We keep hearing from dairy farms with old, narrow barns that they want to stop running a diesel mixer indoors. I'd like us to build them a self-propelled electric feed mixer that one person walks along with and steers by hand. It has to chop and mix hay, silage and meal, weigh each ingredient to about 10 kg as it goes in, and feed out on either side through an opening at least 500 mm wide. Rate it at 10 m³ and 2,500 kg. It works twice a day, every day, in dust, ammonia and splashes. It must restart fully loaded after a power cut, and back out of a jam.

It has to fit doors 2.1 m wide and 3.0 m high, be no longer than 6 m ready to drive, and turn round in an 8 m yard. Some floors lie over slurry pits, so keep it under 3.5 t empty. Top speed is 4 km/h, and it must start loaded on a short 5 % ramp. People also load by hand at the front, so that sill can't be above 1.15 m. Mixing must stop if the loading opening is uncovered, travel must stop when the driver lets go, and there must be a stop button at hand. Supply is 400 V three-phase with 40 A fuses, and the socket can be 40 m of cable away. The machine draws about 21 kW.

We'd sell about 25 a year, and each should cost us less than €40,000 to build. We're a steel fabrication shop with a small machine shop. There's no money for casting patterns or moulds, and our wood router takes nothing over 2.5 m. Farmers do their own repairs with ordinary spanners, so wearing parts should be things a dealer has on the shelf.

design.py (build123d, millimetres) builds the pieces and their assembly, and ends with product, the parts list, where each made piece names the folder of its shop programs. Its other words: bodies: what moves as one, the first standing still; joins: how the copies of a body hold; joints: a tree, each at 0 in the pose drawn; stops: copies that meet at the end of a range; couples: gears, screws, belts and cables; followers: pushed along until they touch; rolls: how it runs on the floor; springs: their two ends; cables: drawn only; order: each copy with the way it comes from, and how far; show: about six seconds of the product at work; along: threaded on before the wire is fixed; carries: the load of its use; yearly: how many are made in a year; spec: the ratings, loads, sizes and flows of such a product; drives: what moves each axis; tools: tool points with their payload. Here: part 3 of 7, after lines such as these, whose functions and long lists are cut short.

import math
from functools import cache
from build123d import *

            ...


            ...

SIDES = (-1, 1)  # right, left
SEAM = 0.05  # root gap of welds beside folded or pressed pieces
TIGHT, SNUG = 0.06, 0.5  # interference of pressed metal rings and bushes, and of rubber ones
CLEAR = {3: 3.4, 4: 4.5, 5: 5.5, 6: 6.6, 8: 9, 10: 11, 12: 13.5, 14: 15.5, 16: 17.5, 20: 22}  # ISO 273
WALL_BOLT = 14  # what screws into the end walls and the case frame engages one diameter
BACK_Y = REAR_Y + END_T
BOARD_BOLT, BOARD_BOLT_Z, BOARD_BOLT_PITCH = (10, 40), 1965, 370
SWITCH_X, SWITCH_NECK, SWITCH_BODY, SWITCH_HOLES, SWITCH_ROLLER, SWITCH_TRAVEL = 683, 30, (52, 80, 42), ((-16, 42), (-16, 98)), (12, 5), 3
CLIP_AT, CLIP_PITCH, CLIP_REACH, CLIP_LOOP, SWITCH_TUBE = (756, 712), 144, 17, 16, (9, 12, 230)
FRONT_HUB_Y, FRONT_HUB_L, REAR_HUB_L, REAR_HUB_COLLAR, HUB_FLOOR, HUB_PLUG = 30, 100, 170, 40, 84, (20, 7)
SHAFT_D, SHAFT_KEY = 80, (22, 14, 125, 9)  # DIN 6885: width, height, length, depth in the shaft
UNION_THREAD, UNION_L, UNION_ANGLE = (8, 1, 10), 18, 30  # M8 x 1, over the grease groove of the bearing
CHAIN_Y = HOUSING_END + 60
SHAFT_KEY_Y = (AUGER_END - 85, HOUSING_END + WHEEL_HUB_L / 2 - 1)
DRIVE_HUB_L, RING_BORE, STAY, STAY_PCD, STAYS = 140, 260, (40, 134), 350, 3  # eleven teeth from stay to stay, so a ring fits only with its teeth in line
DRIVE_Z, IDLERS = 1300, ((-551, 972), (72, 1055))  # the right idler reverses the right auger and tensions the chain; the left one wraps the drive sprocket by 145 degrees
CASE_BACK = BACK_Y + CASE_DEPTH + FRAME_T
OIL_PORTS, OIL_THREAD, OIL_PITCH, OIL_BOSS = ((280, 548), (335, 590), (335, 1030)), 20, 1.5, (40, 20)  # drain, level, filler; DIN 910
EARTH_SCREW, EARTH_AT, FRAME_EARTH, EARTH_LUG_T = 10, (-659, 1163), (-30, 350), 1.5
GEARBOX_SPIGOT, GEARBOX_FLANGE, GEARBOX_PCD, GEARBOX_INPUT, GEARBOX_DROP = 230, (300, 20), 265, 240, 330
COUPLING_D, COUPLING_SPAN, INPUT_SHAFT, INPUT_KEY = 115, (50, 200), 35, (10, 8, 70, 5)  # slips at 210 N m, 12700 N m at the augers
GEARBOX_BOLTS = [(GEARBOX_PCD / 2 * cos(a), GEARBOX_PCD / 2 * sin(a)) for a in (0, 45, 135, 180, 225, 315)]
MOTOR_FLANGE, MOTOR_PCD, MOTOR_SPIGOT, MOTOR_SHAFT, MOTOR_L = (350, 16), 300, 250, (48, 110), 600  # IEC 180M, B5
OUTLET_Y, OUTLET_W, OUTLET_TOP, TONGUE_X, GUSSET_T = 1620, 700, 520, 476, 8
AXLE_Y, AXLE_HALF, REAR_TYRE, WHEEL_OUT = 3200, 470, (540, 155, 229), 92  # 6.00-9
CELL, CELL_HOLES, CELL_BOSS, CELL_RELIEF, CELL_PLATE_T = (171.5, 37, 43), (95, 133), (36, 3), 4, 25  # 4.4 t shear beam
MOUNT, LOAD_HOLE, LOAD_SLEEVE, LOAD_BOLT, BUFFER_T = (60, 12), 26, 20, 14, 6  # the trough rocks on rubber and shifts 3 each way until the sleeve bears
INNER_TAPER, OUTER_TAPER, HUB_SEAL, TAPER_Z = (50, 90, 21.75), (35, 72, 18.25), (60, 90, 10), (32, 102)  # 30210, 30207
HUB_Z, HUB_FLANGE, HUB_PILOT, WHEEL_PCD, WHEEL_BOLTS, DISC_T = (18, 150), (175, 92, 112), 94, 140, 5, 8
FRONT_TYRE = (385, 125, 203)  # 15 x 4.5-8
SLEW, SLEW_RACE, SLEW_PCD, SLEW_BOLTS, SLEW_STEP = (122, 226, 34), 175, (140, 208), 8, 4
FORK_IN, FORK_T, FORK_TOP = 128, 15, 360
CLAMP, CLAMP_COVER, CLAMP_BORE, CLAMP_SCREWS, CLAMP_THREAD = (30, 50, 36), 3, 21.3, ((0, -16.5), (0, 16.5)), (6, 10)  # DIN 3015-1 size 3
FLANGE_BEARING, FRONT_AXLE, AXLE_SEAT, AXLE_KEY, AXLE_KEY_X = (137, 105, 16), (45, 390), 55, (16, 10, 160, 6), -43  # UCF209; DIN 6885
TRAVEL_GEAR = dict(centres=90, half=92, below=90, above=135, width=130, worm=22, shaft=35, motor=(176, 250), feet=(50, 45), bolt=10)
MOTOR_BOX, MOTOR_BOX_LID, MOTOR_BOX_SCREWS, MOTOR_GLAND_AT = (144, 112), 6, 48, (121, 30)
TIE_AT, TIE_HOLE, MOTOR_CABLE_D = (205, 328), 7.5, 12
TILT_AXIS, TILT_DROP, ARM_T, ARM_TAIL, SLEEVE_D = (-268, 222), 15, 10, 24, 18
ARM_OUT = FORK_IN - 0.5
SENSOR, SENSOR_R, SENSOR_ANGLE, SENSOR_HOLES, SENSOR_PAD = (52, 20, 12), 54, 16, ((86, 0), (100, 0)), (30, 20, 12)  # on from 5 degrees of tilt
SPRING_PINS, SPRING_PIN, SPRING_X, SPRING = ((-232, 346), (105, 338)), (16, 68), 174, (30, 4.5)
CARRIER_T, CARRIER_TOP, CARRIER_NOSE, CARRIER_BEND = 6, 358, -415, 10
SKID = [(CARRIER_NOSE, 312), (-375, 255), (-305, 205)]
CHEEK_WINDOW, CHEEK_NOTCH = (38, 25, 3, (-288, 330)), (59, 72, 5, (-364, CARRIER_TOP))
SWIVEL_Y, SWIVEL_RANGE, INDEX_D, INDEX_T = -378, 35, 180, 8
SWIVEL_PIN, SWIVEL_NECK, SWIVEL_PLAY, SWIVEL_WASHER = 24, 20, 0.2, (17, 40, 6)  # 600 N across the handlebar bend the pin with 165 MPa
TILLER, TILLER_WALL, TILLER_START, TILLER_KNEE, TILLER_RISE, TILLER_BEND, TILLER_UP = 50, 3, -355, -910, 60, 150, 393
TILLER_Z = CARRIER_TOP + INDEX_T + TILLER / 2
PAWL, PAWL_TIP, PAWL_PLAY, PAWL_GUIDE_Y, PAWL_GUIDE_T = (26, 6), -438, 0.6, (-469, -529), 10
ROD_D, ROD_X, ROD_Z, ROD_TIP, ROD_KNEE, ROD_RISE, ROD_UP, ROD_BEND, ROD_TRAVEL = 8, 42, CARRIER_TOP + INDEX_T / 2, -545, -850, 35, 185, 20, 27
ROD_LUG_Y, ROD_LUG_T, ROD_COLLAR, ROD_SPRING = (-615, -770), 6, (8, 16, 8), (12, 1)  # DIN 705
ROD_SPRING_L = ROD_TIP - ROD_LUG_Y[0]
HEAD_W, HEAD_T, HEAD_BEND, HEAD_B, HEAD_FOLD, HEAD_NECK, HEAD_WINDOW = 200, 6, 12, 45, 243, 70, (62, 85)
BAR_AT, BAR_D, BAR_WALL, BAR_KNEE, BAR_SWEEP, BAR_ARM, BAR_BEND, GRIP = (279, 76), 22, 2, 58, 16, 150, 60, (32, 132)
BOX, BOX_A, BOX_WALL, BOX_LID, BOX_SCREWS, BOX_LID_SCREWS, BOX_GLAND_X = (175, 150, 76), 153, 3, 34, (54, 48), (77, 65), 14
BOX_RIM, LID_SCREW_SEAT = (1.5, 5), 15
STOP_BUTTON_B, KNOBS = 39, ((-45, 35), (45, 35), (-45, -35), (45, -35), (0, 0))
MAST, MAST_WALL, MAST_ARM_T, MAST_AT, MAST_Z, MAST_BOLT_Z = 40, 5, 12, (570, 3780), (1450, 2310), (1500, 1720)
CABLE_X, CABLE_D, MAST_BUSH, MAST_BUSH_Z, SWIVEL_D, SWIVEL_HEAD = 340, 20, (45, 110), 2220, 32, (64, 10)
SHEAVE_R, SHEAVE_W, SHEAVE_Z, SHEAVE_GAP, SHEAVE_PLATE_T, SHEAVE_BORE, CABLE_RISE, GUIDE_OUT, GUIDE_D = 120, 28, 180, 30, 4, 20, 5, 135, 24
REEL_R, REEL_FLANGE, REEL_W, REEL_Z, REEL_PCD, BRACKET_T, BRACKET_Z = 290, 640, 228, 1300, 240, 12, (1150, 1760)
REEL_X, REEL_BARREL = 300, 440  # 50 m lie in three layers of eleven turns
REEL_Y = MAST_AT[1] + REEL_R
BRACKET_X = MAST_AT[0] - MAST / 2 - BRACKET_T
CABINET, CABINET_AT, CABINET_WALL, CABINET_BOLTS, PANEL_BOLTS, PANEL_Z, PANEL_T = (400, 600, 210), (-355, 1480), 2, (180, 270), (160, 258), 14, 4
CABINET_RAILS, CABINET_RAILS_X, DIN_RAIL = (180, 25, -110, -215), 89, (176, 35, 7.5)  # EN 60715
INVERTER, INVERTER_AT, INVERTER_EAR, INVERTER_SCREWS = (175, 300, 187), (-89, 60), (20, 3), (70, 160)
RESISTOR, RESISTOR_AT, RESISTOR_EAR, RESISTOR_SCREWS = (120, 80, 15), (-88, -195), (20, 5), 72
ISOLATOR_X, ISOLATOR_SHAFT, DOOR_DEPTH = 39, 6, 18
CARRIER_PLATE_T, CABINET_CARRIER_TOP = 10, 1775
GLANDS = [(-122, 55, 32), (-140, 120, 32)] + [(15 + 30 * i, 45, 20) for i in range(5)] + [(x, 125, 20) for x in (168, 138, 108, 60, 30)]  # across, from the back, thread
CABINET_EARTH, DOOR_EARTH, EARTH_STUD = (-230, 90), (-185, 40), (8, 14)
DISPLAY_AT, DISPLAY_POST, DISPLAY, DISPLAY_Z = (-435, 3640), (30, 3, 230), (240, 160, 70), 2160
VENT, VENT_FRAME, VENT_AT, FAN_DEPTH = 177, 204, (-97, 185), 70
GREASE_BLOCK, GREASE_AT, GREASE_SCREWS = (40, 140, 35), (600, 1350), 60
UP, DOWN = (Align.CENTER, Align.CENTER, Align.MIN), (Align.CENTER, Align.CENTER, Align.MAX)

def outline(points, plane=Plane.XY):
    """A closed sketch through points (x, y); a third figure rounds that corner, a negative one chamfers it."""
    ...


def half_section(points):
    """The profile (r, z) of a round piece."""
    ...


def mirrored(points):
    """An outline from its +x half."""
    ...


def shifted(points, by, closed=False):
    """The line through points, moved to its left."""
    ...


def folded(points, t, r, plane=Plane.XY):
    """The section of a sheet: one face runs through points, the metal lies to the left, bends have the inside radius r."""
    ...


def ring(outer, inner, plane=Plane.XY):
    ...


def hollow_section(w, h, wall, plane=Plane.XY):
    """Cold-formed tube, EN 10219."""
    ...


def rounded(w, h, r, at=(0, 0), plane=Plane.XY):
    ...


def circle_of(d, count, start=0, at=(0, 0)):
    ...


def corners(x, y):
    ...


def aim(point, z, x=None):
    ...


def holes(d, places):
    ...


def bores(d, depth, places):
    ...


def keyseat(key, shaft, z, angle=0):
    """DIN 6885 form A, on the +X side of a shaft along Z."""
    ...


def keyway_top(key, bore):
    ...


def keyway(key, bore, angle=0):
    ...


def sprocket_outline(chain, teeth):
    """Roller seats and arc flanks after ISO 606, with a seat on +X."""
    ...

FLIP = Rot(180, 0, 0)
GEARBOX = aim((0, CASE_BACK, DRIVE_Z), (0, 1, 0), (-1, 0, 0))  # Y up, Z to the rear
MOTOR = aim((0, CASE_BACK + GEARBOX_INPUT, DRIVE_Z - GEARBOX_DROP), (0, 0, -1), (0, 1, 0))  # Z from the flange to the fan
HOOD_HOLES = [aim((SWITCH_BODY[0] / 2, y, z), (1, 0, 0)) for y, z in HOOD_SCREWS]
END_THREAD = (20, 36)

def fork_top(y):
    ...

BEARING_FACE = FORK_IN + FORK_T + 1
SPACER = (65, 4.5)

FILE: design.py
# ================================================================ tiller
def make_carrier_arm():
    """The carrier's cheek. When the tiller is pressed down its tail passes under the sensor and meets a stop pin."""
    (y, z), pin = TILT_AXIS, SPRING_PINS[0][0]
    with BuildPart() as part:
        extrude(outline([(CARRIER_NOSE, CARRIER_TOP, CARRIER_BEND + CARRIER_T), *[(*p, CARRIER_BEND + CARRIER_T) for p in SKID], (y - 16, z - 25, 20), (y + 20, z - ARM_TAIL / 2, 20),
                         (y + 74, z - ARM_TAIL / 2, 4), (y + 74, z + ARM_TAIL / 2, 4), (y + 22, z + ARM_TAIL / 2, 6), (pin + 2, 290, 60), (pin + 20, 325, 30),
                         (pin + 20, CARRIER_TOP + 6, 8), (pin - 20, CARRIER_TOP + 6, 8), (pin - 32, CARRIER_TOP, 8)]), ARM_T)
        for opening in (CHEEK_WINDOW, CHEEK_NOTCH):
            extrude(rounded(*opening), ARM_T, mode=Mode.SUBTRACT)
        holes(SLEEVE_D + 0.2, [TILT_AXIS])
        holes(SPRING_PIN[0] + 0.2, [SPRING_PINS[0]])
    return part.part


SLEEVE_L = ARM_T + 1


def make_pivot_sleeve():
    with BuildPart() as part:
        revolve(half_section([(6.1, 0), (SLEEVE_D / 2, 0), (SLEEVE_D / 2, SLEEVE_L, -0.5), (6.1, SLEEVE_L)]), Axis.Z)
    return part.part


def make_tiller_carrier():
    """Top plate, nose and skid in one."""
    with BuildPart() as part:
        path = [(SPRING_PINS[0][0] + 16, CARRIER_TOP), (CARRIER_NOSE, CARRIER_TOP), *SKID]
        extrude(folded(path, CARRIER_T, CARRIER_BEND, Plane.YZ), ARM_OUT - ARM_T, both=True)
        bores(SWIVEL_PIN, CARRIER_T, [(0, SWIVEL_Y, CARRIER_TOP)])
    return part.part


def make_index_disc():
    with BuildPart() as part:
        extrude(ring(INDEX_D, SWIVEL_PIN), INDEX_T)
        for angle in (-SWIVEL_RANGE, 0, SWIVEL_RANGE):
            with Locations(Rot(0, 0, angle) * Pos(ROD_X, PAWL_TIP - SWIVEL_Y + 1)):
                Box(PAWL[0] + PAWL_PLAY, 40, INDEX_T, align=(Align.CENTER, Align.MAX, Align.MIN), mode=Mode.SUBTRACT)
        with BuildSketch():
            SlotArc(Edge.make_circle(66, start_angle=50, end_angle=130), 14)
        extrude(amount=INDEX_T, mode=Mode.SUBTRACT)
    return part.part


def make_tiller_tube():
    with BuildPart() as part:
        with BuildLine(Plane.YZ) as path:
            FilletPolyline((TILLER_START, 0), (TILLER_KNEE, 0), (TILLER_KNEE - TILLER_UP * cos(TILLER_RISE), TILLER_UP * sin(TILLER_RISE)), radius=TILLER_BEND)
        sweep(hollow_section(TILLER, TILLER, TILLER_WALL, Plane.XZ.offset(-TILLER_START)), path.line)
        holes(SWIVEL_NECK, [(0, SWIVEL_Y)])
        bores(SWIVEL_PIN, TILLER, [(0, SWIVEL_Y)])
    return part.part


SWIVEL_SHOULDER = TILLER + INDEX_T + CARRIER_T + 0.1
SWIVEL_PIN_L = SWIVEL_SHOULDER + 30
SWIVEL_THREAD = (16, SWIVEL_PIN_L - 26, SWIVEL_PIN_L)


def make_swivel_pin():
    """Its neck lets the cables pass in the tube; the nut is tightened against its shoulder."""
    r, neck, end, step = (SWIVEL_PIN - SWIVEL_PLAY) / 2, (SWIVEL_NECK - SWIVEL_PLAY) / 2, SWIVEL_THREAD[0] / 2, TILLER / 2 + 6
    with BuildPart() as part:
        revolve(half_section([(0, 0), (neck, 0, -1), (neck, step), (r, step + 4), (r, SWIVEL_SHOULDER, -0.5), (end, SWIVEL_SHOULDER), (end, SWIVEL_PIN_L, -1.5), (0, SWIVEL_PIN_L)]), Axis.Z)
    return part.part


def make_index_pawl():
    """Takes the steering torque from its two guides into the disc; the rod only draws it back."""
    with BuildPart() as part:
        extrude(outline(mirrored([(PAWL[0] / 2, ROD_TIP), (PAWL[0] / 2, PAWL_TIP, -2)])), PAWL[1] / 2, both=True)
    return part.part


def make_pawl_guide():
    """Welded to the side and the underside of the tiller."""
    side, under = TILLER / 2 - ROD_X, TILLER_Z - TILLER / 2 - ROD_Z
    with BuildPart() as part:
        extrude(outline([(side - 38, under), (side - 38, under - 10), (side - 3, -13, 10), (22, -13, 6), (22, 12, 6), (side, under + 37), (side, under)]), PAWL_GUIDE_T)
        Box(PAWL[0] + PAWL_PLAY, PAWL[1] + 2 * PAWL_PLAY, PAWL_GUIDE_T, align=UP, mode=Mode.SUBTRACT)
    return part.part


def make_rod_lug():
    side, z = TILLER / 2 - ROD_X, TILLER_Z - ROD_Z
    with BuildPart() as part:
        extrude(outline([(side, z - 17), (side, z + 12), (12, 8, 6), (12, -12, 8), (-12, -12, 8), (-12, 5)]), ROD_LUG_T)
        holes(ROD_D + 0.5, [(0, 0)])
    return part.part


def make_index_rod():
    with BuildPart() as part:
        with BuildLine(Plane.YZ) as path:
            FilletPolyline((ROD_TIP, 0), (ROD_KNEE, 0), (ROD_KNEE - ROD_UP * cos(ROD_RISE), ROD_UP * sin(ROD_RISE)), radius=ROD_BEND)
        with BuildSketch(Plane.XZ.offset(-ROD_TIP)):
            Circle(ROD_D / 2)
        sweep(path=path.line)
    return part.part


def make_rod_spring():
    with BuildPart() as part:
        extrude(ring(ROD_SPRING[0], ROD_SPRING[0] - 2 * ROD_SPRING[1]), ROD_SPRING_L)
    return part.part


def make_tiller_head():
    """Foot, back and roof of the control box; the roof narrows to the handlebar."""
    fold, half = Vector(HEAD_FOLD, -HEAD_B), HEAD_W / 2
    way = (Vector(*BAR_AT) - fold).normalized()
    reach = (Vector(*BAR_AT) - fold).length - BAR_D / 2 - SEAM
    roof = Plane((0, fold.X, fold.Y), x_dir=(1, 0, 0), z_dir=(0, -way.Y, way.X))
    with BuildPart() as part:
        extrude(folded([(0, HEAD_B), (0, -HEAD_B), (HEAD_FOLD, -HEAD_B), tuple(fold + way * reach)[:2]], HEAD_T, HEAD_BEND, Plane.YZ), half, both=True)
        fillet([e for e in part.edges().filter_by(Axis.Y) if e.center().Y < HEAD_T and e.center().Z > 0], 60)
        extrude(rounded(120, 22, 10, plane=Plane.XZ), -HEAD_T, mode=Mode.SUBTRACT)
        for k in SIDES:
            extrude(outline([(k * (half + 1), 26), (k * half, 26), (k * (half - 12), 40, 15), (k * HEAD_NECK / 2, 44, 35), (k * HEAD_NECK / 2, reach + 1), (k * (half + 1), reach + 1)], roof),
                    HEAD_T + 1, both=True, mode=Mode.SUBTRACT)
        extrude(rounded(*HEAD_WINDOW, 8, (0, BOX_A), Plane.XY.offset(-HEAD_B)), HEAD_T, mode=Mode.SUBTRACT)
        bores(CLEAR[5], HEAD_T, [(x, BOX_A + a, HEAD_T - HEAD_B) for x, a in corners(*BOX_SCREWS)])
    return part.part


BAR_END = (BAR_KNEE + BAR_ARM * cos(BAR_SWEEP), -BAR_ARM * sin(BAR_SWEEP))


def make_handlebar():
    with BuildPart() as part:
        with BuildLine() as path:
            FilletPolyline((-BAR_END[0], BAR_END[1]), (-BAR_KNEE, 0), (BAR_KNEE, 0), BAR_END, radius=BAR_BEND)
        sweep(ring(BAR_D, BAR_D - 2 * BAR_WALL, Plane((-BAR_END[0], BAR_END[1], 0), z_dir=(cos(BAR_SWEEP), sin(BAR_SWEEP), 0))), path.line)
    return part.part


# ================================================================ mast, reel bracket and cabinet carrier
def make_reel_bracket():
    low, high = BRACKET_Z
    with BuildPart() as part:
        extrude(outline([(BACK_Y, DRIVE_Z), (CASE_BACK + 20, DRIVE_Z - 10, 40), (REEL_Y - 140, low, 40), (REEL_Y + 150, low, 60), (REEL_Y + 150, REEL_Z + 140, 60), (MAST_AT[1] + 50, high, 40), (BACK_Y, high)]), BRACKET_T)
        holes(CLEAR[12], circle_of(REEL_PCD, 4, 45, (REEL_Y, REEL_Z)))
        holes(12, [(MAST_AT[1], z) for z in MAST_BOLT_Z])
    return part.part


def make_bracket_gusset():
    with BuildPart() as part:
        extrude(outline([(0, 0), (-200, 0), (-200, 15), (-15, 230), (0, 230)]), GUSSET_T)
    return part.part


def make_mast():
    with BuildPart() as part:
        extrude(hollow_section(MAST, MAST, MAST_WALL), MAST_Z[1] - MAST_Z[0])
        holes(CLEAR[12], [aim((0, 0, z - MAST_Z[0]), (1, 0, 0)) for z in MAST_BOLT_Z])
    return part.part


def make_mast_arm():
    near, far, top = CABLE_X + MAST_BUSH[0] / 2, MAST_AT[0] - MAST / 2, MAST_Z[1]
    with BuildPart() as part:
        extrude(outline([(near, MAST_BUSH_Z + MAST_BUSH[1] - 5), (far, top), (far, top - 175), (near, MAST_BUSH_Z + 10)]), MAST_ARM_T / 2, both=True)
        extrude(outline([(near + 25, top - 42, 4), (far - 45, top - 45, 6), (far - 45, top - 112, 6)]), MAST_ARM_T / 2, both=True, mode=Mode.SUBTRACT)
    return part.part


def make_mast_bush():
    r = SWIVEL_D / 2 + 0.15
    with BuildPart() as part:
        revolve(half_section([(r, 0), (MAST_BUSH[0] / 2, 0), (MAST_BUSH[0] / 2, MAST_BUSH[1], -0.5), (r, MAST_BUSH[1], -1)]), Axis.Z)
    return part.part


MAST_COLLAR = (SWIVEL_D, 50, 16)  # DIN 705


def make_mast_swivel():
    """Hollow, for the supply cable."""
    d, h = SWIVEL_HEAD
    end, bore = -h - MAST_BUSH[1] - MAST_COLLAR[2] - 3, CABLE_D / 2 + 2
    with BuildPart() as part:
        revolve(half_section([(bore, 0, -2), (d / 2, 0), (d / 2, -h), (SWIVEL_D / 2, -h), (SWIVEL_D / 2, end, -1), (bore, end, -1)]), Axis.Z)
    return part.part


CABLE_LEAVES = Vector(SHEAVE_R * (sin(CABLE_RISE) - 1), SHEAVE_Z + SHEAVE_R * cos(CABLE_RISE))
CABLE_WAY = Vector(-cos(CABLE_RISE), sin(CABLE_RISE))
GUIDES = [tuple(CABLE_LEAVES + CABLE_WAY * GUIDE_OUT + Vector(CABLE_WAY.Y, -CABLE_WAY.X) * (k * (GUIDE_D + CABLE_D + 4) / 2))[:2] for k in SIDES]


def make_sheave_plate():
    (y, low), (_, high) = GUIDES
    with BuildPart() as part:
        extrude(outline([(22, 0), (22, 110, 30), (-80, SHEAVE_Z + 50, 40), (y + 34, high + 20, 12), (y - 16, high + 20, 12), (y - 24, low - 16, 12), (-SHEAVE_R - 36, SHEAVE_Z - 30, 40), (-22, 50, 30), (-22, 0)]), SHEAVE_PLATE_T)
        holes(12.5, [(-SHEAVE_R, SHEAVE_Z)])
        holes(CLEAR[8], GUIDES)
    return part.part


def spacer_sleeve(d, bore):
    with BuildPart() as part:
        revolve(half_section([(bore / 2, 0), (d / 2, 0), (d / 2, SHEAVE_GAP, -0.5), (bore / 2, SHEAVE_GAP)]), Axis.Z)
    return part.part


def make_sheave_sleeve(): return spacer_sleeve(SHEAVE_BORE - 0.2, 12.5)
def make_cable_guide(): return spacer_sleeve(GUIDE_D, 8.5)


def make_cabinet_carrier():
    back, low = CASE_BACK + CARRIER_PLATE_T, CABINET_AT[1] - CABINET[1] / 2
    with BuildPart() as part:
        extrude(folded([(back, low), (back, CABINET_CARRIER_TOP), (BACK_Y + SEAM, CABINET_CARRIER_TOP)], CARRIER_PLATE_T, 15, Plane.YZ), CABINET[0] / 2, both=True)
        extrude(rounded(CABINET[0] - 120, CABINET[1] - 200, 30, (0, CABINET_AT[1]), Plane.XZ.offset(-back)), CARRIER_PLATE_T, mode=Mode.SUBTRACT)
        bores(8, CARRIER_PLATE_T, [aim((x, back, CABINET_AT[1] + z), (0, 1, 0)) for x, z in CABINET_SCREWS])
    return part.part


CABINET_SCREWS = [(x, min(z, 220)) for x, z in corners(*CABINET_BOLTS)]


def make_display_post():
    with BuildPart() as part:
        extrude(ring(DISPLAY_POST[0], DISPLAY_POST[0] - 2 * DISPLAY_POST[1]), DISPLAY_POST[2])
    return part.part


RAIL_SCREWS = [(CABINET_RAILS_X + k * (DIN_RAIL[0] / 2 - 8), y) for y in CABINET_RAILS for k in SIDES]
INVERTER_HOLES = [(INVERTER_AT[0] + x, INVERTER_AT[1] + y) for x, y in corners(*INVERTER_SCREWS)]
RESISTOR_HOLES = [(RESISTOR_AT[0] + k * RESISTOR_SCREWS, RESISTOR_AT[1]) for k in SIDES]


def make_switch_panel():
    with BuildPart() as part:
        extrude(rounded(CABINET[0] - 46, CABINET[1] - 60, 5), PANEL_T)
        holes(CLEAR[8], corners(*PANEL_BOLTS))
        holes(4, RAIL_SCREWS)
        holes(5, INVERTER_HOLES + RESISTOR_HOLES)
    return part.part


# ================================================================ bought parts
# Motors, gearboxes, bearings, chains, springs, reel and switches show their outsides and mounting faces; teeth, rollers and contacts are left out
HEXAGON = {5: (8, 3.5, 4.7, 6.2), 6: (10, 4, 5.2, 7), 8: (13, 5.3, 6.8, 9.2), 10: (16, 6.4, 8.4, 11.4), 12: (18, 7.5, 10.8, 14.4),
           14: (21, 8.8, 12.8, 17), 16: (24, 10, 14.8, 19.6), 20: (30, 12.5, 18, 24), 24: (36, 15, 21.5, 28.7)}  # flats; heights of head, nut, lock nut
PAN_HEAD = {3: (5.6, 2.4), 4: (8, 3.1), 5: (9.5, 3.7)}
WASHER = {5: (5.3, 10, 1), 8: (8.4, 16, 1.6), 10: (10.5, 20, 2), 12: (13, 24, 2.5), 14: (15, 28, 2.5), 24: (25, 44, 4)}


def hexagon(flats, height, z=0):
    with BuildSketch(Plane.XY.offset(z)) as sketch:
        RegularPolygon(flats / 2, 6, major_radius=False)
    extrude(sketch.sketch, height)

@cache
def standard(name):
    """A screw, nut or washer by its standard's name."""
    kind, size = name.split()
    d, length = (*map(int, size[1:].split("x")), 0)[:2]
    with BuildPart() as part:
        if length:
            Cylinder(d / 2, length, align=DOWN)
        if kind == "ISO4017":
            hexagon(*HEXAGON[d][:2])
        elif kind == "ISO4762":
            Cylinder(0.75 * d + 0.5, d, align=UP)
            with BuildSketch(Plane.XY.offset(d)):
                RegularPolygon(0.4 * d, 6, major_radius=False)
            extrude(amount=-d / 2, mode=Mode.SUBTRACT)
        elif kind == "ISO7045":
            head, height = PAN_HEAD[d]
            revolve(half_section([(0, 0), (head / 2, 0), (head / 2, height, 0.55 * height), (0, height)]), Axis.Z)
        elif kind == "ISO7380":
            revolve(half_section([(0, 0), (0.87 * d, 0), (0.87 * d, 0.55 * d, 0.45 * d), (0, 0.55 * d)]), Axis.Z)
        elif kind == "ISO10642":
            Cone(d / 2, 1.12 * d, 0.62 * d, align=DOWN)
        elif kind == "ISO7040":
            flats, _, body, height = HEXAGON[d]
            hexagon(flats, body)
            Cylinder(0.45 * flats, height, align=UP)
            holes(d, [(0, 0)])
        elif kind in ("ISO4032", "ISO4035"):
            hexagon(HEXAGON[d][0], HEXAGON[d][2] if kind == "ISO4032" else d / 2)
            holes(d, [(0, 0)])
        elif kind in ("ISO7089", "NYLON", "DIN137"):
            extrude(ring(WASHER[d][1], WASHER[d][0]), 0.5 if kind == "DIN137" else WASHER[d][2])
    return part.part


def carriage_bolt():
    # DIN 603; the square neck that bites into the board is left out
    d, length = BOARD_BOLT
    with BuildPart() as part:
        revolve(half_section([(0, -length), (d / 2, -length), (d / 2, 0), (12, 0), (12, 1.5), (6, 5, 12), (0, 5)]), Axis.Z)
    return part.part


def screw_plug(cap=0):
    """DIN 910, with its sealing ring; a breather has a cap."""
    r = OIL_THREAD / 2
    with BuildPart() as part:
        revolve(half_section([(0, -OIL_BOSS[1]), (r, -OIL_BOSS[1]), (r, 0), (r + 3, 0), (r + 3, 5), (0, 5)]), Axis.Z)
        hexagon(19, 13)
        if cap:
            revolve(half_section([(0, 13), (9, 13), (9, 13 + cap, 3), (0, 13 + cap)]), Axis.Z)
    return part.part


def end_cap():
    r, h = (HUB_PLUG[0] + SNUG) / 2, HUB_PLUG[1]
    with BuildPart() as part:
        revolve(half_section([(r - 1.2, 0), (r, 0), (r, h, 1.5), (0, h), (0, h - 1.2), (r - 1.2, h - 1.2)]), Axis.Z)
    return part.part


def earth_lug():
    with BuildPart() as part:
        extrude(ring(20, CLEAR[EARTH_SCREW]), EARTH_LUG_T)
        with Locations((7, 0, 0)):
            Box(12, 9, EARTH_LUG_T, align=(Align.MIN, Align.CENTER, Align.MIN))
        with Locations(aim((18, 0, 4.5), (1, 0, 0))):
            Cylinder(4.4, 14, align=UP)
    return part.part


def bush(bore, outer, length, flange=0, flange_t=0):
    with BuildPart() as part:
        extrude(ring(outer, bore), length)
        if flange:
            extrude(ring(flange, bore), -flange_t)
    return part.part


def parallel_key(key):
    with BuildPart() as part:
        with BuildSketch(Plane.YZ):
            SlotOverall(key[2] - 0.2, key[0], rotation=90)
        extrude(amount=key[1])
    return part.part


def inner_ring(size):
    """Its ribs keep the rollers."""
    d, outer, width = size
    race, rib = (d + 0.3 * (outer - d)) / 2, (d + 0.45 * (outer - d)) / 2
    with BuildPart() as part:
        revolve(half_section([(d / 2, 0, -0.5), (rib, 0), (rib, 1.95), (race, 1.95), (race, width - 1.95), (rib, width - 1.95), (rib, width), (d / 2, width, -0.5)]), Axis.Z)
    return part.part


def outer_ring(size):
    """With its rollers."""
    d, outer, width = size
    race, lip = (d + 0.3 * (outer - d)) / 2 + 0.05, (d + 0.78 * (outer - d)) / 2
    with BuildPart() as part:
        revolve(half_section([(race, 2), (lip, 2), (lip, 0), (outer / 2, 0, -0.8), (outer / 2, width, -0.8), (lip, width), (lip, width - 2), (race, width - 2)]), Axis.Z)
    return part.part


def shaft_seal(size):
    """Drawn unstrained: its jacket and its lip both press."""
    d, outer, width = size[0] - SNUG, size[1] + SNUG / 2, size[2]
    with BuildPart() as part:
        revolve(half_section([(d / 2 + 2, 0), (outer / 2, 0), (outer / 2, width), (outer / 2 - 3, width), (outer / 2 - 3, 3), (d / 2 + 4, 3), (d / 2 + 4, width - 2), (d / 2, width - 3)]), Axis.Z)
    return part.part


def roller_chain(chain, rollers, rows=(0,)):
    _, roller, width, height, plate = chain
    with BuildPart() as part:
        with BuildSketch():
            line = [tuple(p)[:2] for p in rollers]
            add(outline(shifted(line, -0.38 * height, True)))
            add(outline(shifted(line, 0.38 * height, True)), mode=Mode.SUBTRACT)
            with Locations(*rollers):
                Circle(height / 2)
        extrude(amount=max(rows) + width / 2 + plate, both=True)
        with Locations(*[(0, 0, z) for z in rows]):
            Box(5000, 5000, width, mode=Mode.SUBTRACT)
            with Locations(*rollers):
                Cylinder(roller / 2, width)
    return part.part


def hub_sprocket(chain, teeth, hub, length, bore, key, screw=0, out=0):
    with BuildPart() as part:
        extrude(sprocket_outline(chain, teeth), 0.47 * chain[2], both=True)
        with Locations((0, 0, out)):
            Cylinder(hub / 2, length + out, align=DOWN)
        holes(bore, [(0, 0)])
        keyway(key, bore)
        if screw:
            bores(screw, hub / 2, [sprocket_screw(length) * Pos(0, 0, hub / 2)])
    return part.part


def sprocket_screw(length):
    return aim((0, 0, 8 - length), (-1, 0, 0))


def finned_motor(d, length, start, box, shaft):
    """Frame, stator, fan cowl and terminal box of a three-phase motor; Z runs from its flange to its fan."""
    r, cowl = d / 2, 0.76 * length
    with BuildPart() as part:
        Cylinder(0.62 * r, cowl, align=UP)
        with Locations((0, 0, start)):
            Cylinder(0.86 * r, cowl - start, align=UP)
            with PolarLocations(0.9 * r, 24):
                Box(0.18 * r, 0.04 * r, cowl - start, align=UP)
        revolve(half_section([(0, cowl), (r, cowl), (r, length, 0.25 * r), (0, length)]), Axis.Z)
        extrude(rounded(box[1], box[1], 6, (0, start + 8 + box[1] / 2), Plane.YZ), box[0])
        holes(shaft + 0.1, [(0, 0)])
        with Locations((0, 0, cowl + 10)):
            Cylinder(shaft, length - cowl - 10, align=UP)
        bores(1.1 * r, cowl - start - 20, [(0, 0, cowl - 10)])
    return part.part


def motor_rotor(d, length, start, shaft, out):
    cowl = 0.76 * length
    with BuildPart() as part:
        revolve(half_section([(0, -out), (shaft / 2, -out, -1), (shaft / 2, start + 11), (0.275 * d - 0.5, start + 11), (0.275 * d - 0.5, cowl - 11), (shaft / 2, cowl - 11),
                              (shaft / 2, cowl + 5), (0, cowl + 5)]), Axis.Z)
    return part.part


MOTOR_KEY = (14, 9, 90, 5.5)


def main_motor():
    with BuildPart() as part:
        add(finned_motor(MOTOR_FLANGE[0], MOTOR_L, 70, (255, 170), MOTOR_SHAFT[0]))
        extrude(ring(MOTOR_FLANGE[0], 100), MOTOR_FLANGE[1])
        extrude(ring(MOTOR_SPIGOT, 200), -5)
        bores(18.5, MOTOR_FLANGE[1], [(x, y, MOTOR_FLANGE[1]) for x, y in circle_of(MOTOR_PCD, 4, 45)])
    return part.part


def main_rotor():
    with BuildPart() as part:
        add(motor_rotor(MOTOR_FLANGE[0], MOTOR_L, 70, *MOTOR_SHAFT))
        add(parallel_key(MOTOR_KEY).moved(Pos(MOTOR_SHAFT[0] / 2 - MOTOR_KEY[3], 0, -MOTOR_SHAFT[1] / 2)))
    return part.part


GEARBOX_NOSE = CASE_BACK - CHAIN_Y + DRIVE_HUB_L / 2


def main_gearbox():
    inlet = GEARBOX.inverse() * MOTOR
    with BuildPart() as part:
        revolve(half_section([(0, -20), (GEARBOX_SPIGOT / 2, -20, -2), (GEARBOX_SPIGOT / 2, 0), (GEARBOX_FLANGE[0] / 2, 0), (GEARBOX_FLANGE[0] / 2, GEARBOX_FLANGE[1]),
                              (110, GEARBOX_FLANGE[1]), (110, GEARBOX_INPUT + 90, 25), (0, GEARBOX_INPUT + 90)]), Axis.Z)
        with Locations(inlet):
            Cylinder(65, GEARBOX_DROP - 60, align=DOWN)
            Cylinder(COUPLING_D / 2 + 20, COUPLING_SPAN[1] + 12, align=DOWN)
            Cylinder(MOTOR_FLANGE[0] / 2, MOTOR_FLANGE[1], align=DOWN)
        bores(MOTOR_SPIGOT + 0.1, 6, [inlet])
        bores(70.2, GEARBOX_DROP, [inlet])
        bores(COUPLING_D + 15, COUPLING_SPAN[1], [inlet])
        bores(100.2, 30.2, [inlet * Pos(0, 0, -COUPLING_SPAN[1] - 3.9)])
        bores(CLEAR[16], MOTOR_FLANGE[1], [inlet * Pos(x, y) for x, y in circle_of(MOTOR_PCD, 4, 45)])
        bores(CLEAR[WALL_BOLT], GEARBOX_FLANGE[1], [(x, y, GEARBOX_FLANGE[1]) for x, y in GEARBOX_BOLTS])
        bores(184, GEARBOX_INPUT + 20, [(0, 0, GEARBOX_INPUT + 50)])
        bores(100.1, 60, [(0, 0, 35)])
    return part.part


def gearbox_output():
    """Shaft, planet carrier and crown wheel."""
    r, collar, crown = SHAFT_D / 2 - 0.02, DRIVE_HUB_L - GEARBOX_NOSE, GEARBOX_INPUT - 35.3
    with BuildPart() as part:
        revolve(half_section([(0, 1 - GEARBOX_NOSE), (r, 1 - GEARBOX_NOSE, -2), (r, collar), (50, collar), (50, 31), (90, 31), (90, 140), (30, 140), (30, crown - 20),
                              (75, crown - 20), (75, crown), (0, crown)]), Axis.Z)
        for angle in (0, 180):
            keyseat(SHAFT_KEY, SHAFT_D, SHAFT_KEY_Y[1] - CASE_BACK, angle)
        bores(END_THREAD[0], END_THREAD[1] + 4, [Pos(0, 0, 1 - GEARBOX_NOSE) * FLIP])
    return part.part


def gearbox_input():
    start, shoulder, end = MOTOR_SHAFT[1] + 8, COUPLING_SPAN[1], GEARBOX_DROP - 38
    with BuildPart() as part:
        revolve(half_section([(0, -start), (INPUT_SHAFT / 2, -start, -1), (INPUT_SHAFT / 2, -shoulder), (35, -shoulder), (35, -shoulder - 4), (50, -shoulder - 4),
                              (50, -shoulder - 34), (35, -shoulder - 34), (35, -end), (0, -end)]), Axis.Z)
        add(parallel_key(INPUT_KEY).moved(Pos(INPUT_SHAFT / 2 - INPUT_KEY[3], 0, -(start + shoulder) / 2)))
    return part.part


def slip_coupling():
    """A jaw hub that takes the motor's shaft, and friction discs under cup springs on a hub that is pressed onto the gearbox's."""
    (start, end), middle, r = COUPLING_SPAN, MOTOR_SHAFT[1] + 1, COUPLING_D / 2
    with BuildPart() as part:
        revolve(half_section([(0, -start), (40, -start, -1), (40, -middle - 15), (r, -middle - 15, -1), (r, 25 - end, -1), (34, 25 - end), (34, -end), (0, -end)]), Axis.Z)
        for d, key, place, depth in ((MOTOR_SHAFT[0], MOTOR_KEY, Pos(0, 0, -start), middle - start), (INPUT_SHAFT - TIGHT / 2, INPUT_KEY, Pos(0, 0, -end) * FLIP, end - middle - 5)):
            bores(d, depth, [place])
            with Locations(place):
                Box(keyway_top(key, d), key[0], depth, align=(Align.MIN, Align.CENTER, Align.MAX), mode=Mode.SUBTRACT)
    return part.part


def worm_feet(g):
    return [aim((x, y, z), (0, y, 0)) for y in (-g["below"], g["above"]) for x, z in corners(*g["feet"])]


def worm_motor_place(g, box):
    return aim((g["half"] + 20, g["centres"], 0), (1, 0, 0), box)


def worm_gearbox(g):
    """Z is the output, the motor lies along X."""
    inlet, wheel = worm_motor_place(g, (0, 1, 0)), g["centres"] - g["worm"]
    with BuildPart() as part:
        extrude(outline(mirrored([(g["half"], -g["below"], 4), (g["half"], g["above"], 4)])), g["width"] / 2, both=True)
        with Locations(inlet):
            Cylinder(g["above"] - g["centres"] - 2, 21, align=DOWN)
        for k in SIDES:
            extrude(ring(2 * wheel + 16, 2 * wheel - 6, Plane.XY.offset(k * g["width"] / 2)), -3 * k, mode=Mode.SUBTRACT)
        Cylinder(wheel + 1, g["width"] / 2, mode=Mode.SUBTRACT)
        holes(g["shaft"] + 0.1, [(0, 0)])
        bores(2 * g["worm"] - 0.9, 2 * g["half"] + 10, [inlet])
        bores(g["bolt"], 2.4 * g["bolt"], worm_feet(g))
    return part.part


def worm_motor(g, box):
    return finned_motor(*g["motor"], 12, box, 2 * g["worm"] - 1)


MOTOR_BOX_FACE = aim((MOTOR_BOX[0], 0, 20 + MOTOR_BOX[1] / 2), (1, 0, 0), (0, 1, 0))
MOTOR_BOX_HOLES = [MOTOR_BOX_FACE * Pos(x, y) for x, y in corners(MOTOR_BOX_SCREWS, MOTOR_BOX_SCREWS)]
MOTOR_GLAND = aim((*MOTOR_GLAND_AT, 20), (0, 0, -1))


def travel_motor():
    with BuildPart() as part:
        add(worm_motor(TRAVEL_GEAR, MOTOR_BOX))
        bores(4, 12, MOTOR_BOX_HOLES)
        bores(20, 10, [MOTOR_GLAND])
    return part.part


def motor_box_lid():
    with BuildPart() as part:
        extrude(rounded(MOTOR_BOX[1] + 3, MOTOR_BOX[1] + 3, 7), MOTOR_BOX_LID)
        fillet(part.edges().group_by(Axis.Z)[-1], 2)
        holes(CLEAR[4], corners(MOTOR_BOX_SCREWS, MOTOR_BOX_SCREWS))
    return part.part


def tiller_sensor():
    """X runs away from the tiller's pivot; the face at z = 0 senses."""
    length, width, height = SENSOR
    with BuildPart() as part:
        extrude(rounded(length, width, 2, (SENSOR_R + length / 2, 0)), height)
        holes(CLEAR[4], SENSOR_HOLES)
    return part.part


def cable_tie():
    """Through the fork plate, over its edge and round the motor's cable."""
    w, h = FORK_T + MOTOR_CABLE_D + 1, fork_top(TIE_AT[0] - 2.4) - TIE_AT[1] - 3
    with BuildPart() as part:
        extrude(rounded(w + 2, h + 2, 1.5, (w / 2, 3 + h / 2)), 2.4, both=True)
        extrude(rounded(5, 6, 1, (w + 3, h)), 3.5, both=True)
        with Locations((w / 2, 3 + h / 2)):
            Box(w, h, 10, mode=Mode.SUBTRACT)
    return part.part


def worm_rotor(g):
    return motor_rotor(*g["motor"], 12, 2 * g["worm"] - 1, 2 * g["half"] + 8)


def worm_output(g, out, key):
    with BuildPart() as part:
        with Locations((0, 0, -g["width"] / 2)):
            Cylinder(g["shaft"] / 2, g["width"] / 2 + out, align=UP)
        Cylinder(g["centres"] - g["worm"], g["width"] / 2 - 1)
        add(parallel_key(key).moved(Pos(g["shaft"] / 2 - key[3], 0, out - 4 - key[2] / 2)))
    return part.part


def tyre(size, blocks):
    """Solid industrial tyre: a zigzag groove round the crown, and lugs to both shoulders."""
    r, half, bead = size[0] / 2, size[1] / 2, size[2] / 2
    side = [(bead, half - 12), (bead + 19, half - 12), (bead + 40, half, 40), (r - 5, half, 18), (r, half / 3)]
    step, swing = 2 * math.pi * r / blocks, half / 5
    with BuildPart() as part:
        revolve(half_section(side + [(p[0], -p[1], *p[2:]) for p in side[::-1]]), Axis.Z)
        with Locations(*[Rot(0, 0, 180 * (2 * i + (k > 0)) / blocks) * Pos(r, 0, k * swing) * Rot(k * 12, 0, 0) * Pos(0, 0, k * half / 2) for i in range(blocks) for k in SIDES]):
            Box(34, 9, half + 6, mode=Mode.SUBTRACT)
        with Locations(*[Rot(0, 0, 180 * (2 * i + 0.5 * k) / blocks) * Pos(r, 0, 0) * Rot(k * math.degrees(math.atan2(4 * swing, step)), 0, 0) for i in range(blocks) for k in SIDES]):
            Box(28, math.hypot(step / 2, 2 * swing), 8, mode=Mode.SUBTRACT)
    return part.part


def rim_band(size):
    half, bead = size[1] / 2 - 12, size[2] / 2
    side = [(bead - 6, half + 5), (bead + 18, half + 5), (bead + 18, half), (bead, half)]
    return half_section(side + [(r, -z) for r, z in side[::-1]])


def rear_rim():
    with BuildPart() as part:
        revolve(rim_band(REAR_TYRE), Axis.Z)
        extrude(ring(REAR_TYRE[2] - 6, HUB_PILOT + 0.3, Plane.XY.offset(HUB_FLANGE[2] - WHEEL_OUT)), DISC_T)
        holes(CLEAR[16], circle_of(WHEEL_PCD, WHEEL_BOLTS))
    return part.part


def front_rim():
    with BuildPart() as part:
        revolve(rim_band(FRONT_TYRE), Axis.Z)
        Cylinder(FRONT_TYRE[2] / 2 - 3, 12)
        Cylinder(45, FRONT_TYRE[1])
        holes(AXLE_SEAT, [(0, 0)])
        keyway(AXLE_KEY, AXLE_SEAT)
    return part.part


def hub_cap():
    r = OUTER_TAPER[1] / 2
    with BuildPart() as part:
        revolve(half_section([(r - 1.5, -10), (r + 0.07, -10), (r + 0.07, 0), (r + 3, 0), (r + 3, 2), (r - 2, 2), (r - 4, 20, 6), (0, 20), (0, 18.5), (r - 5.5, 18.5, 4.5), (r - 3.4, 0.5), (r - 1.5, 0)]), Axis.Z)
    return part.part


def load_cell():
    """The load bears at the origin; the foot is bolted down along X."""
    length, width, height = CELL
    with BuildPart() as part:
        extrude(outline([(-19, CELL_RELIEF), (76, CELL_RELIEF), (76, 0), (length - 19, 0), (length - 19, height), (-19, height)], Plane.XZ), width / 2, both=True)
        with Locations((0, 0, height)):
            Cylinder(CELL_BOSS[0] / 2, CELL_BOSS[1], align=UP)
        holes(LOAD_HOLE, [(0, 0)])
        holes(20.5, [(x, 0) for x in CELL_HOLES])
        bores(28, 16, [aim((48, k * width / 2, (height + CELL_RELIEF) / 2), (0, k, 0)) for k in SIDES])
    return part.part


def cell_mount():
    """Its skirt centres it on the boss of the cell."""
    (d, h), boss = MOUNT, CELL_BOSS[0] / 2
    with BuildPart() as part:
        revolve(half_section([(LOAD_HOLE / 2, 0), (boss, 0), (boss, -2), (d / 2, -2), (d / 2, h, 1), (LOAD_SLEEVE / 2, h), (LOAD_SLEEVE / 2, h - 3), (LOAD_HOLE / 2, h - 3)]), Axis.Z)
    return part.part


def slewing_inner():
    race = SLEW_RACE / 2
    with BuildPart() as part:
        revolve(half_section([(SLEW[0] / 2, 0), (race - 1, 0), (race - 1, 10), (race + 6, 17), (race - 1, 24), (race - 1, SLEW[2] - SLEW_STEP), (SLEW[0] / 2, SLEW[2] - SLEW_STEP)]), Axis.Z)
        holes(CLEAR[8], circle_of(SLEW_PCD[0], SLEW_BOLTS, 22.5))
    return part.part


def slewing_outer():
    race = SLEW_RACE / 2
    with BuildPart() as part:
        revolve(half_section([(race, SLEW_STEP), (SLEW[1] / 2, SLEW_STEP), (SLEW[1] / 2, SLEW[2]), (race, SLEW[2]), (race, 23.1), (race + 6.1, 17), (race, 10.9)]), Axis.Z)
        holes(8, circle_of(SLEW_PCD[1], SLEW_BOLTS, 22.5))
    return part.part


INSERT_D, INSERT_L = 62, 49
INSERT_SCREW = aim((0, 0, INSERT_L - 5), (-1, 0, 0))


def flange_housing():
    side, spacing, t = FLANGE_BEARING
    with BuildPart() as part:
        extrude(rounded(side, side, 16), t)
        revolve(half_section([(INSERT_D / 2, 0), (56, 0), (56, t), (50, 37, 5), (INSERT_D / 2, 37)]), Axis.Z)
        holes(INSERT_D + 0.1, [(0, 0)])
        bores(SPACER[0] + 7, 4, [FLIP])
        holes(16, corners(spacing / 2, spacing / 2))
    return part.part


def flange_insert():
    with BuildPart() as part:
        extrude(ring(INSERT_D, FRONT_AXLE[0], Plane.XY.offset(BEARING_FACE - FORK_IN - FORK_T)), INSERT_L)
        bores(8, INSERT_D / 2, [INSERT_SCREW * Pos(0, 0, INSERT_D / 2)])
    return part.part


SPRING_L = math.dist(*SPRING_PINS)


def tension_spring():
    """Along Z between its two pins, with an eye round each."""
    d, wire = SPRING
    eye = (d - 2 * wire - SPRING_PIN[0]) / 2
    start, coils = eye + d / 2 - wire / 2, 42
    step = (SPRING_L - 2 * start) / coils
    with BuildPart() as part:
        revolve(half_section([(d / 2 - wire, start), *[(d / 2 - 1.5 * (i % 2 == 0), start + i * step / 2) for i in range(2 * coils + 1)], (d / 2 - wire, SPRING_L - start)]), Axis.Z)
        for z in (start, SPRING_L - start):
            with Locations((0, 0, z)):
                Box(wire - 1, d - 4, wire - 1)
        with Locations(*[aim((0, 0, z), (1, 0, 0)) for z in (eye, SPRING_L - eye)]):
            Torus((d - wire) / 2, wire / 2)
    return part.part


def collar_screw(size):
    return aim((0, 0, size[2] / 2), (1, 0, 0))


def set_collar(size, screw):
    with BuildPart() as part:
        extrude(ring(size[1], size[0] + 0.04), size[2])
        bores(screw, size[1] / 2, [collar_screw(size) * Pos(0, 0, size[1] / 2)])
    return part.part


def ball_knob():
    with BuildPart() as part:
        with Locations((0, 0, 13)):
            Sphere(16)
        split(bisect_by=Plane.XY)
        bores(ROD_D, 15, [FLIP])
    return part.part


def hand_grip():
    r, length, bore = GRIP[0] / 2, GRIP[1], 0.97 * BAR_D / 2
    with BuildPart() as part:
        revolve(half_section([(bore, 0), (r + 4, 0), (r + 4, 5), (r, 8), (r, length - 8), (r + 2, length - 6), (r + 2, length, 3), (0, length), (0, length - 4), (bore, length - 4)]), Axis.Z)
    return part.part


STOP_BUTTON = aim((BOX[0] / 2, 0, STOP_BUTTON_B), (1, 0, 0))
BOX_GLANDS = [aim((k * BOX_GLAND_X, -BOX[1] / 2, HEAD_B - HEAD_T), (0, -1, 0)) for k in SIDES]


def tray(size, wall, r):
    """An open box."""
    extrude(rounded(size[0], size[1], r), size[2])
    extrude(rounded(size[0] - 2 * wall, size[1] - 2 * wall, max(r - wall, 1), plane=Plane.XY.offset(wall)), size[2], mode=Mode.SUBTRACT)


def box_rim(z):
    """The raised band at the seam of box and lid."""
    out, height = BOX_RIM
    with BuildSketch(Plane.XY.offset(z)) as band:
        RectangleRounded(BOX[0] + 2 * out, BOX[1] + 2 * out, 12 + out)
        RectangleRounded(BOX[0] - 2, BOX[1] - 2, 11, mode=Mode.SUBTRACT)
    extrude(band.sketch, height)


def control_box():
    with BuildPart() as part:
        tray(BOX, BOX_WALL, 12)
        box_rim(BOX[2] - BOX_RIM[1])
        with BuildSketch():
            with Locations(*[Rot(0, 0, k * 35) for k in SIDES]):
                Rectangle(2, HEAD_WINDOW[1])
            Circle(7)
        extrude(amount=-1.5)
        with Locations(*corners(*BOX_LID_SCREWS)):
            Cylinder(8, BOX[2], align=UP)
        bores(4, 14, [(x, y, BOX[2]) for x, y in corners(*BOX_LID_SCREWS)])
        holes(CLEAR[5], corners(*BOX_SCREWS))
        bores(22, BOX_WALL, [STOP_BUTTON])
        bores(16, BOX_WALL, BOX_GLANDS)
    return part.part


def control_lid():
    with BuildPart() as part:
        extrude(rounded(BOX[0], BOX[1], 12), BOX_LID)
        fillet(part.edges().group_by(Axis.Z)[-1], 3)
        extrude(rounded(BOX[0] - 36, BOX[1] - 2 * BOX_WALL, 4), BOX_LID - BOX_WALL, mode=Mode.SUBTRACT)
        box_rim(0)
        holes(CLEAR[4], corners(*BOX_LID_SCREWS))
        bores(10, BOX_LID - LID_SCREW_SEAT, [(x, y, BOX_LID) for x, y in corners(*BOX_LID_SCREWS)])
        holes(22, KNOBS)
    return part.part


def stop_collar():
    with BuildPart() as part:
        revolve(half_section([(0, -45), (11, -45), (11, 0), (30, 0), (30, 2), (14, 2), (14, 16), (0, 16)]), Axis.Z)
    return part.part


def stop_mushroom():
    with BuildPart() as part:
        revolve(half_section([(0, 16), (12, 16), (12, 21), (20, 22), (20, 36, 5), (6, 36), (6, 34), (0, 34)]), Axis.Z)
    return part.part


def selector(wing=True):
    with BuildPart() as part:
        revolve(half_section([(0, -45), (11, -45), (11, 0), (14.5, 0), (14.5, 10, 2), (0, 10)]), Axis.Z)
        extrude(rounded(8, 26, 3), 24) if wing else Cylinder(11, 13, align=UP)
    return part.part


def gland(d, cable):
    with BuildPart() as part:
        revolve(half_section([(0, -9), (d / 2, -9), (d / 2, 0), (d / 2 + 1, 0), (d / 2 + 1, d + 6, d / 8), (0, d + 6)]), Axis.Z)
        hexagon(d + 4, 5)
        holes(cable + 0.6, [(0, 0)])
    return part.part


def flap_switch():
    w, length, h = SWITCH_BODY
    with BuildPart() as part:
        extrude(rounded(w, length, 4, (0, SWITCH_NECK + length / 2)), h)
        extrude(rounded(30, 18, 2, (0, 23)), 30)
        bores(8.1, 26, [aim((0, 14, 13), (0, -1, 0))])
        bores(12, 6 + SWITCH_TRAVEL, [aim((0, 32 - SWITCH_TRAVEL, 13), (0, -1, 0))])
        with Locations(aim((0, SWITCH_NECK + length, 13), (0, 1, 0))):
            Cylinder(11, 16, align=UP)
        bores(4, 9, HOOD_HOLES)
        for width, depth in ((CLEAR[5], h), (10, 6)):  # slots, to set the switching point
            with BuildSketch(Plane.XY.offset(h)):
                with Locations(*SWITCH_HOLES):
                    SlotCenterToCenter(4, width, rotation=90)
            extrude(amount=-depth, mode=Mode.SUBTRACT)
    return part.part


def switch_plunger():
    with BuildPart() as part:
        with Locations(aim((0, 3, 13), (0, 1, 0))):
            Cylinder(4, 30, align=UP)
        with Locations(aim((0, 32, 13), (0, 1, 0))):
            Cylinder(5.5, 4, align=UP)
        with Locations(aim((0, 0, 13), (1, 0, 0))):
            Cylinder(SWITCH_ROLLER[0] / 2, SWITCH_ROLLER[1])
    return part.part


def cable_clamp():
    # both halves and the cover plate are drawn as one
    with BuildPart() as part:
        extrude(rounded(*CLAMP[:2], 4), CLAMP[2] + CLAMP_COVER)
        holes(CLAMP_BORE, [aim((0, 0, CLAMP[2] / 2), (1, 0, 0))])
        holes(CLEAR[CLAMP_THREAD[0]], CLAMP_SCREWS)
    return part.part


def tube_bush(w, h, wall):
    """Keeps cables off the cut end of a tube."""
    with BuildPart() as part:
        extrude(rounded(w, h, 2 * wall), 2)
        extrude(rounded(w - 2 * wall + SNUG, h - 2 * wall + SNUG, wall + SNUG / 2), -10)
        extrude(rounded(w - 2 * wall - 2, h - 2 * wall - 2, max(wall - 1, 1)), 10, both=True, mode=Mode.SUBTRACT)
    return part.part


def vent(depth):
    """A louvred frame that snaps into the cabinet's door."""
    half = VENT / 2
    with BuildPart() as part:
        extrude(rounded(VENT_FRAME, VENT_FRAME, 4), 6)
        extrude(outline(mirrored([(half, 0), (half, -CABINET_WALL), (half + 0.5, -CABINET_WALL), (half - 0.5, -6), (half - 0.5, -depth)]), Plane.XZ), half, both=True)
        extrude(rounded(VENT - 4, VENT - 4, 2), -depth, mode=Mode.SUBTRACT)
        with GridLocations(0, 11, 1, VENT // 11 - 1):
            Box(VENT - 8, 7, 20, mode=Mode.SUBTRACT)
    return part.part


def filter_fan():
    with BuildPart() as part:
        add(vent(FAN_DEPTH))
        with Locations((0, 0, 22 - FAN_DEPTH)):
            Cylinder(32, 38)
            Box(VENT - 3, 6, 6)
            with PolarLocations(54, 7, 12), Locations(Rot(35, 0, 0)):
                Box(54, 32, 2)
    return part.part


def cable_clip():
    loop = Plane((CLIP_REACH, 0, CLIP_LOOP / 2), z_dir=(0, 1, 0))
    with BuildPart() as part:
        extrude(rounded(CLIP_REACH + 7, 14, 6, ((CLIP_REACH - 9) / 2, 0)), 2)
        extrude(ring(CLIP_LOOP - 0.4, SWITCH_TUBE[1], loop), 7, both=True)
        holes(CLEAR[6], [(0, 0)])
    return part.part


def grease_nipple():
    with BuildPart() as part:
        revolve(half_section([(0, -6), (4, -6), (4, 0), (2.2, 5), (2.2, 8), (3.2, 9), (3.2, 12, -1), (0, 12)]), Axis.Z)
        hexagon(9, 4)
    return part.part


def grease_union():
    r = UNION_THREAD[0] / 2
    with BuildPart() as part:
        revolve(half_section([(0, -7), (r, -7), (r, 0), (5.5, 0), (5.5, UNION_L, -1), (0, UNION_L)]), Axis.Z)
        hexagon(12, 8)
        holes(4, [(0, 0)])
    return part.part


def grease_distributor():
    with BuildPart() as part:
        Box(*GREASE_BLOCK, align=UP)
        with Locations(*[aim((GREASE_BLOCK[0] / 2, y, GREASE_BLOCK[2] / 2), (1, 0, 0)) for y in GREASE_OUTLETS]):
            Cylinder(6, 16, align=UP)
        with Locations((0, 0, GREASE_BLOCK[2])):
            Cylinder(4, 14, align=UP)
        holes(CLEAR[6], [(0, k * GREASE_SCREWS) for k in SIDES])
    return part.part


GREASE_OUTLETS = (-40, -20, 0, 20, 40)


def sheave():
    r, half = SHEAVE_R - CABLE_D / 2 - 0.5, SHEAVE_W / 2
    with BuildPart() as part:
        revolve(half_section([(SHEAVE_BORE / 2, -half), (SHEAVE_R + 8, -half), (SHEAVE_R + 8, 2 - half), (r, 3 - half, 10), (r, half - 3, 10), (SHEAVE_R + 8, half - 2), (SHEAVE_R + 8, half), (SHEAVE_BORE / 2, half)]), Axis.Z)
    return part.part


REEL_MID = BRACKET_X - REEL_X


def reel_housing():
    """Flange, spring case with the slip rings, and axle."""
    with BuildPart() as part:
        revolve(half_section([(0, 0), (140, 0), (140, 24), (130, 24), (130, REEL_MID - REEL_W / 2 - 2, 10), (25, REEL_MID - REEL_W / 2 - 2), (25, REEL_MID + REEL_W / 2 + 1),
                              (35, REEL_MID + REEL_W / 2 + 1), (35, REEL_MID + REEL_W / 2 + 9), (0, REEL_MID + REEL_W / 2 + 9)]), Axis.Z)
        bores(12, 22, [Pos(x, y) * FLIP for x, y in circle_of(REEL_PCD, 4, 45)])
    return part.part


def reel_drum():
    half, barrel = REEL_W / 2, REEL_BARREL / 2
    side = [(25.1, half), (REEL_FLANGE / 2, half), (REEL_FLANGE / 2, half - 3), (barrel, half - 3)]
    with BuildPart() as part:
        revolve(half_section(side + [(r, -z) for r, z in side[::-1]]), Axis.Z)
        extrude(ring(2 * barrel - 6, 60), half - 3, both=True, mode=Mode.SUBTRACT)
    return part.part


def cable_coil():
    with BuildPart() as part:
        extrude(ring(2 * REEL_R - CABLE_D - 1, REEL_BARREL), REEL_W / 2 - 3, both=True)
    return part.part


GLAND_PLACES = [aim((x, -CABINET[1] / 2, z), (0, -1, 0)) for x, z, _ in GLANDS]


def cabinet():
    with BuildPart() as part:
        tray(CABINET, CABINET_WALL, 3)
        with Locations(*corners(*PANEL_BOLTS)):
            Cylinder(8, PANEL_Z, align=UP)
        bores(8, PANEL_Z - CABINET_WALL, [(x, y, PANEL_Z) for x, y in corners(*PANEL_BOLTS)])
        holes(CLEAR[8], CABINET_SCREWS)
        with Locations(aim((CABINET_WALL - CABINET[0] / 2, *CABINET_EARTH), (1, 0, 0))):
            Cylinder(EARTH_STUD[0] / 2, EARTH_STUD[1], align=UP)
        for place, (_, _, d) in zip(GLAND_PLACES, GLANDS):
            bores(d, CABINET_WALL, [place])
    return part.part


HANDLE_HOLE = FLIP * Pos(ISOLATOR_X, CABINET_RAILS[2])
CABINET_FACE, RAIL_FACE = CABINET[2] + DOOR_DEPTH, PANEL_Z + PANEL_T + DIN_RAIL[2]


def cabinet_door():
    with BuildPart() as part:
        tray((*CABINET[:2], DOOR_DEPTH), CABINET_WALL, 3)
        with Locations((*DOOR_EARTH, CABINET_WALL)):
            Cylinder(EARTH_STUD[0] / 2, EARTH_STUD[1], align=UP)
        with Locations(*[(CABINET[0] / 2 - 35, k * 180) for k in SIDES]):
            Cylinder(14, 8, align=DOWN)
        with Locations(*[(VENT_AT[0], k * VENT_AT[1]) for k in SIDES]):
            Box(VENT, VENT, 10, mode=Mode.SUBTRACT)
        bores(22, CABINET_WALL, [HANDLE_HOLE])
    return part.part


def din_rail():
    length, width, height = DIN_RAIL
    with BuildPart() as part:
        extrude(outline(mirrored([(13.5, 0), (13.5, height - 1), (width / 2, height - 1), (width / 2, height), (12.5, height), (12.5, 1)]), Plane.YZ), length / 2, both=True)
        holes(CLEAR[4], [(x - CABINET_RAILS_X, 0) for x, _ in RAIL_SCREWS[:2]])
    return part.part


def switchgear(w, h, depth):
    """Its catches snap over the flanges of a top-hat rail, whose face is z = 0."""
    edge = DIN_RAIL[1] / 2
    with BuildPart() as part:
        extrude(outline(mirrored([(0, 0), (edge, 0), (edge, -1), (edge - 0.5, -1), (edge + 0.5, -4), (edge + 1.5, -4), (edge + 1.5, 12), (edge + 3, 12), (edge + 3, 0), (h / 2, 0),
                                  (h / 2, 0.7 * depth), (0.3 * h, 0.7 * depth), (0.3 * h, depth)]), Plane.YZ), w / 2, both=True)
    return part.part


def main_isolator():
    """Its square shaft reaches the handle in the door."""
    with BuildPart() as part:
        add(switchgear(*SWITCHGEAR["Main isolator"][1]))
        with Locations((0, 0, 20)):
            Box(ISOLATOR_SHAFT, ISOLATOR_SHAFT, CABINET_FACE - RAIL_FACE - 25, align=UP)
    return part.part


def isolator_plate():
    with BuildPart() as part:
        extrude(rounded(66, 66, 6), 6)
        Cylinder(11, 25, align=DOWN)
        Box(ISOLATOR_SHAFT + 0.2, ISOLATOR_SHAFT + 0.2, 25, align=DOWN, mode=Mode.SUBTRACT)
    return part.part
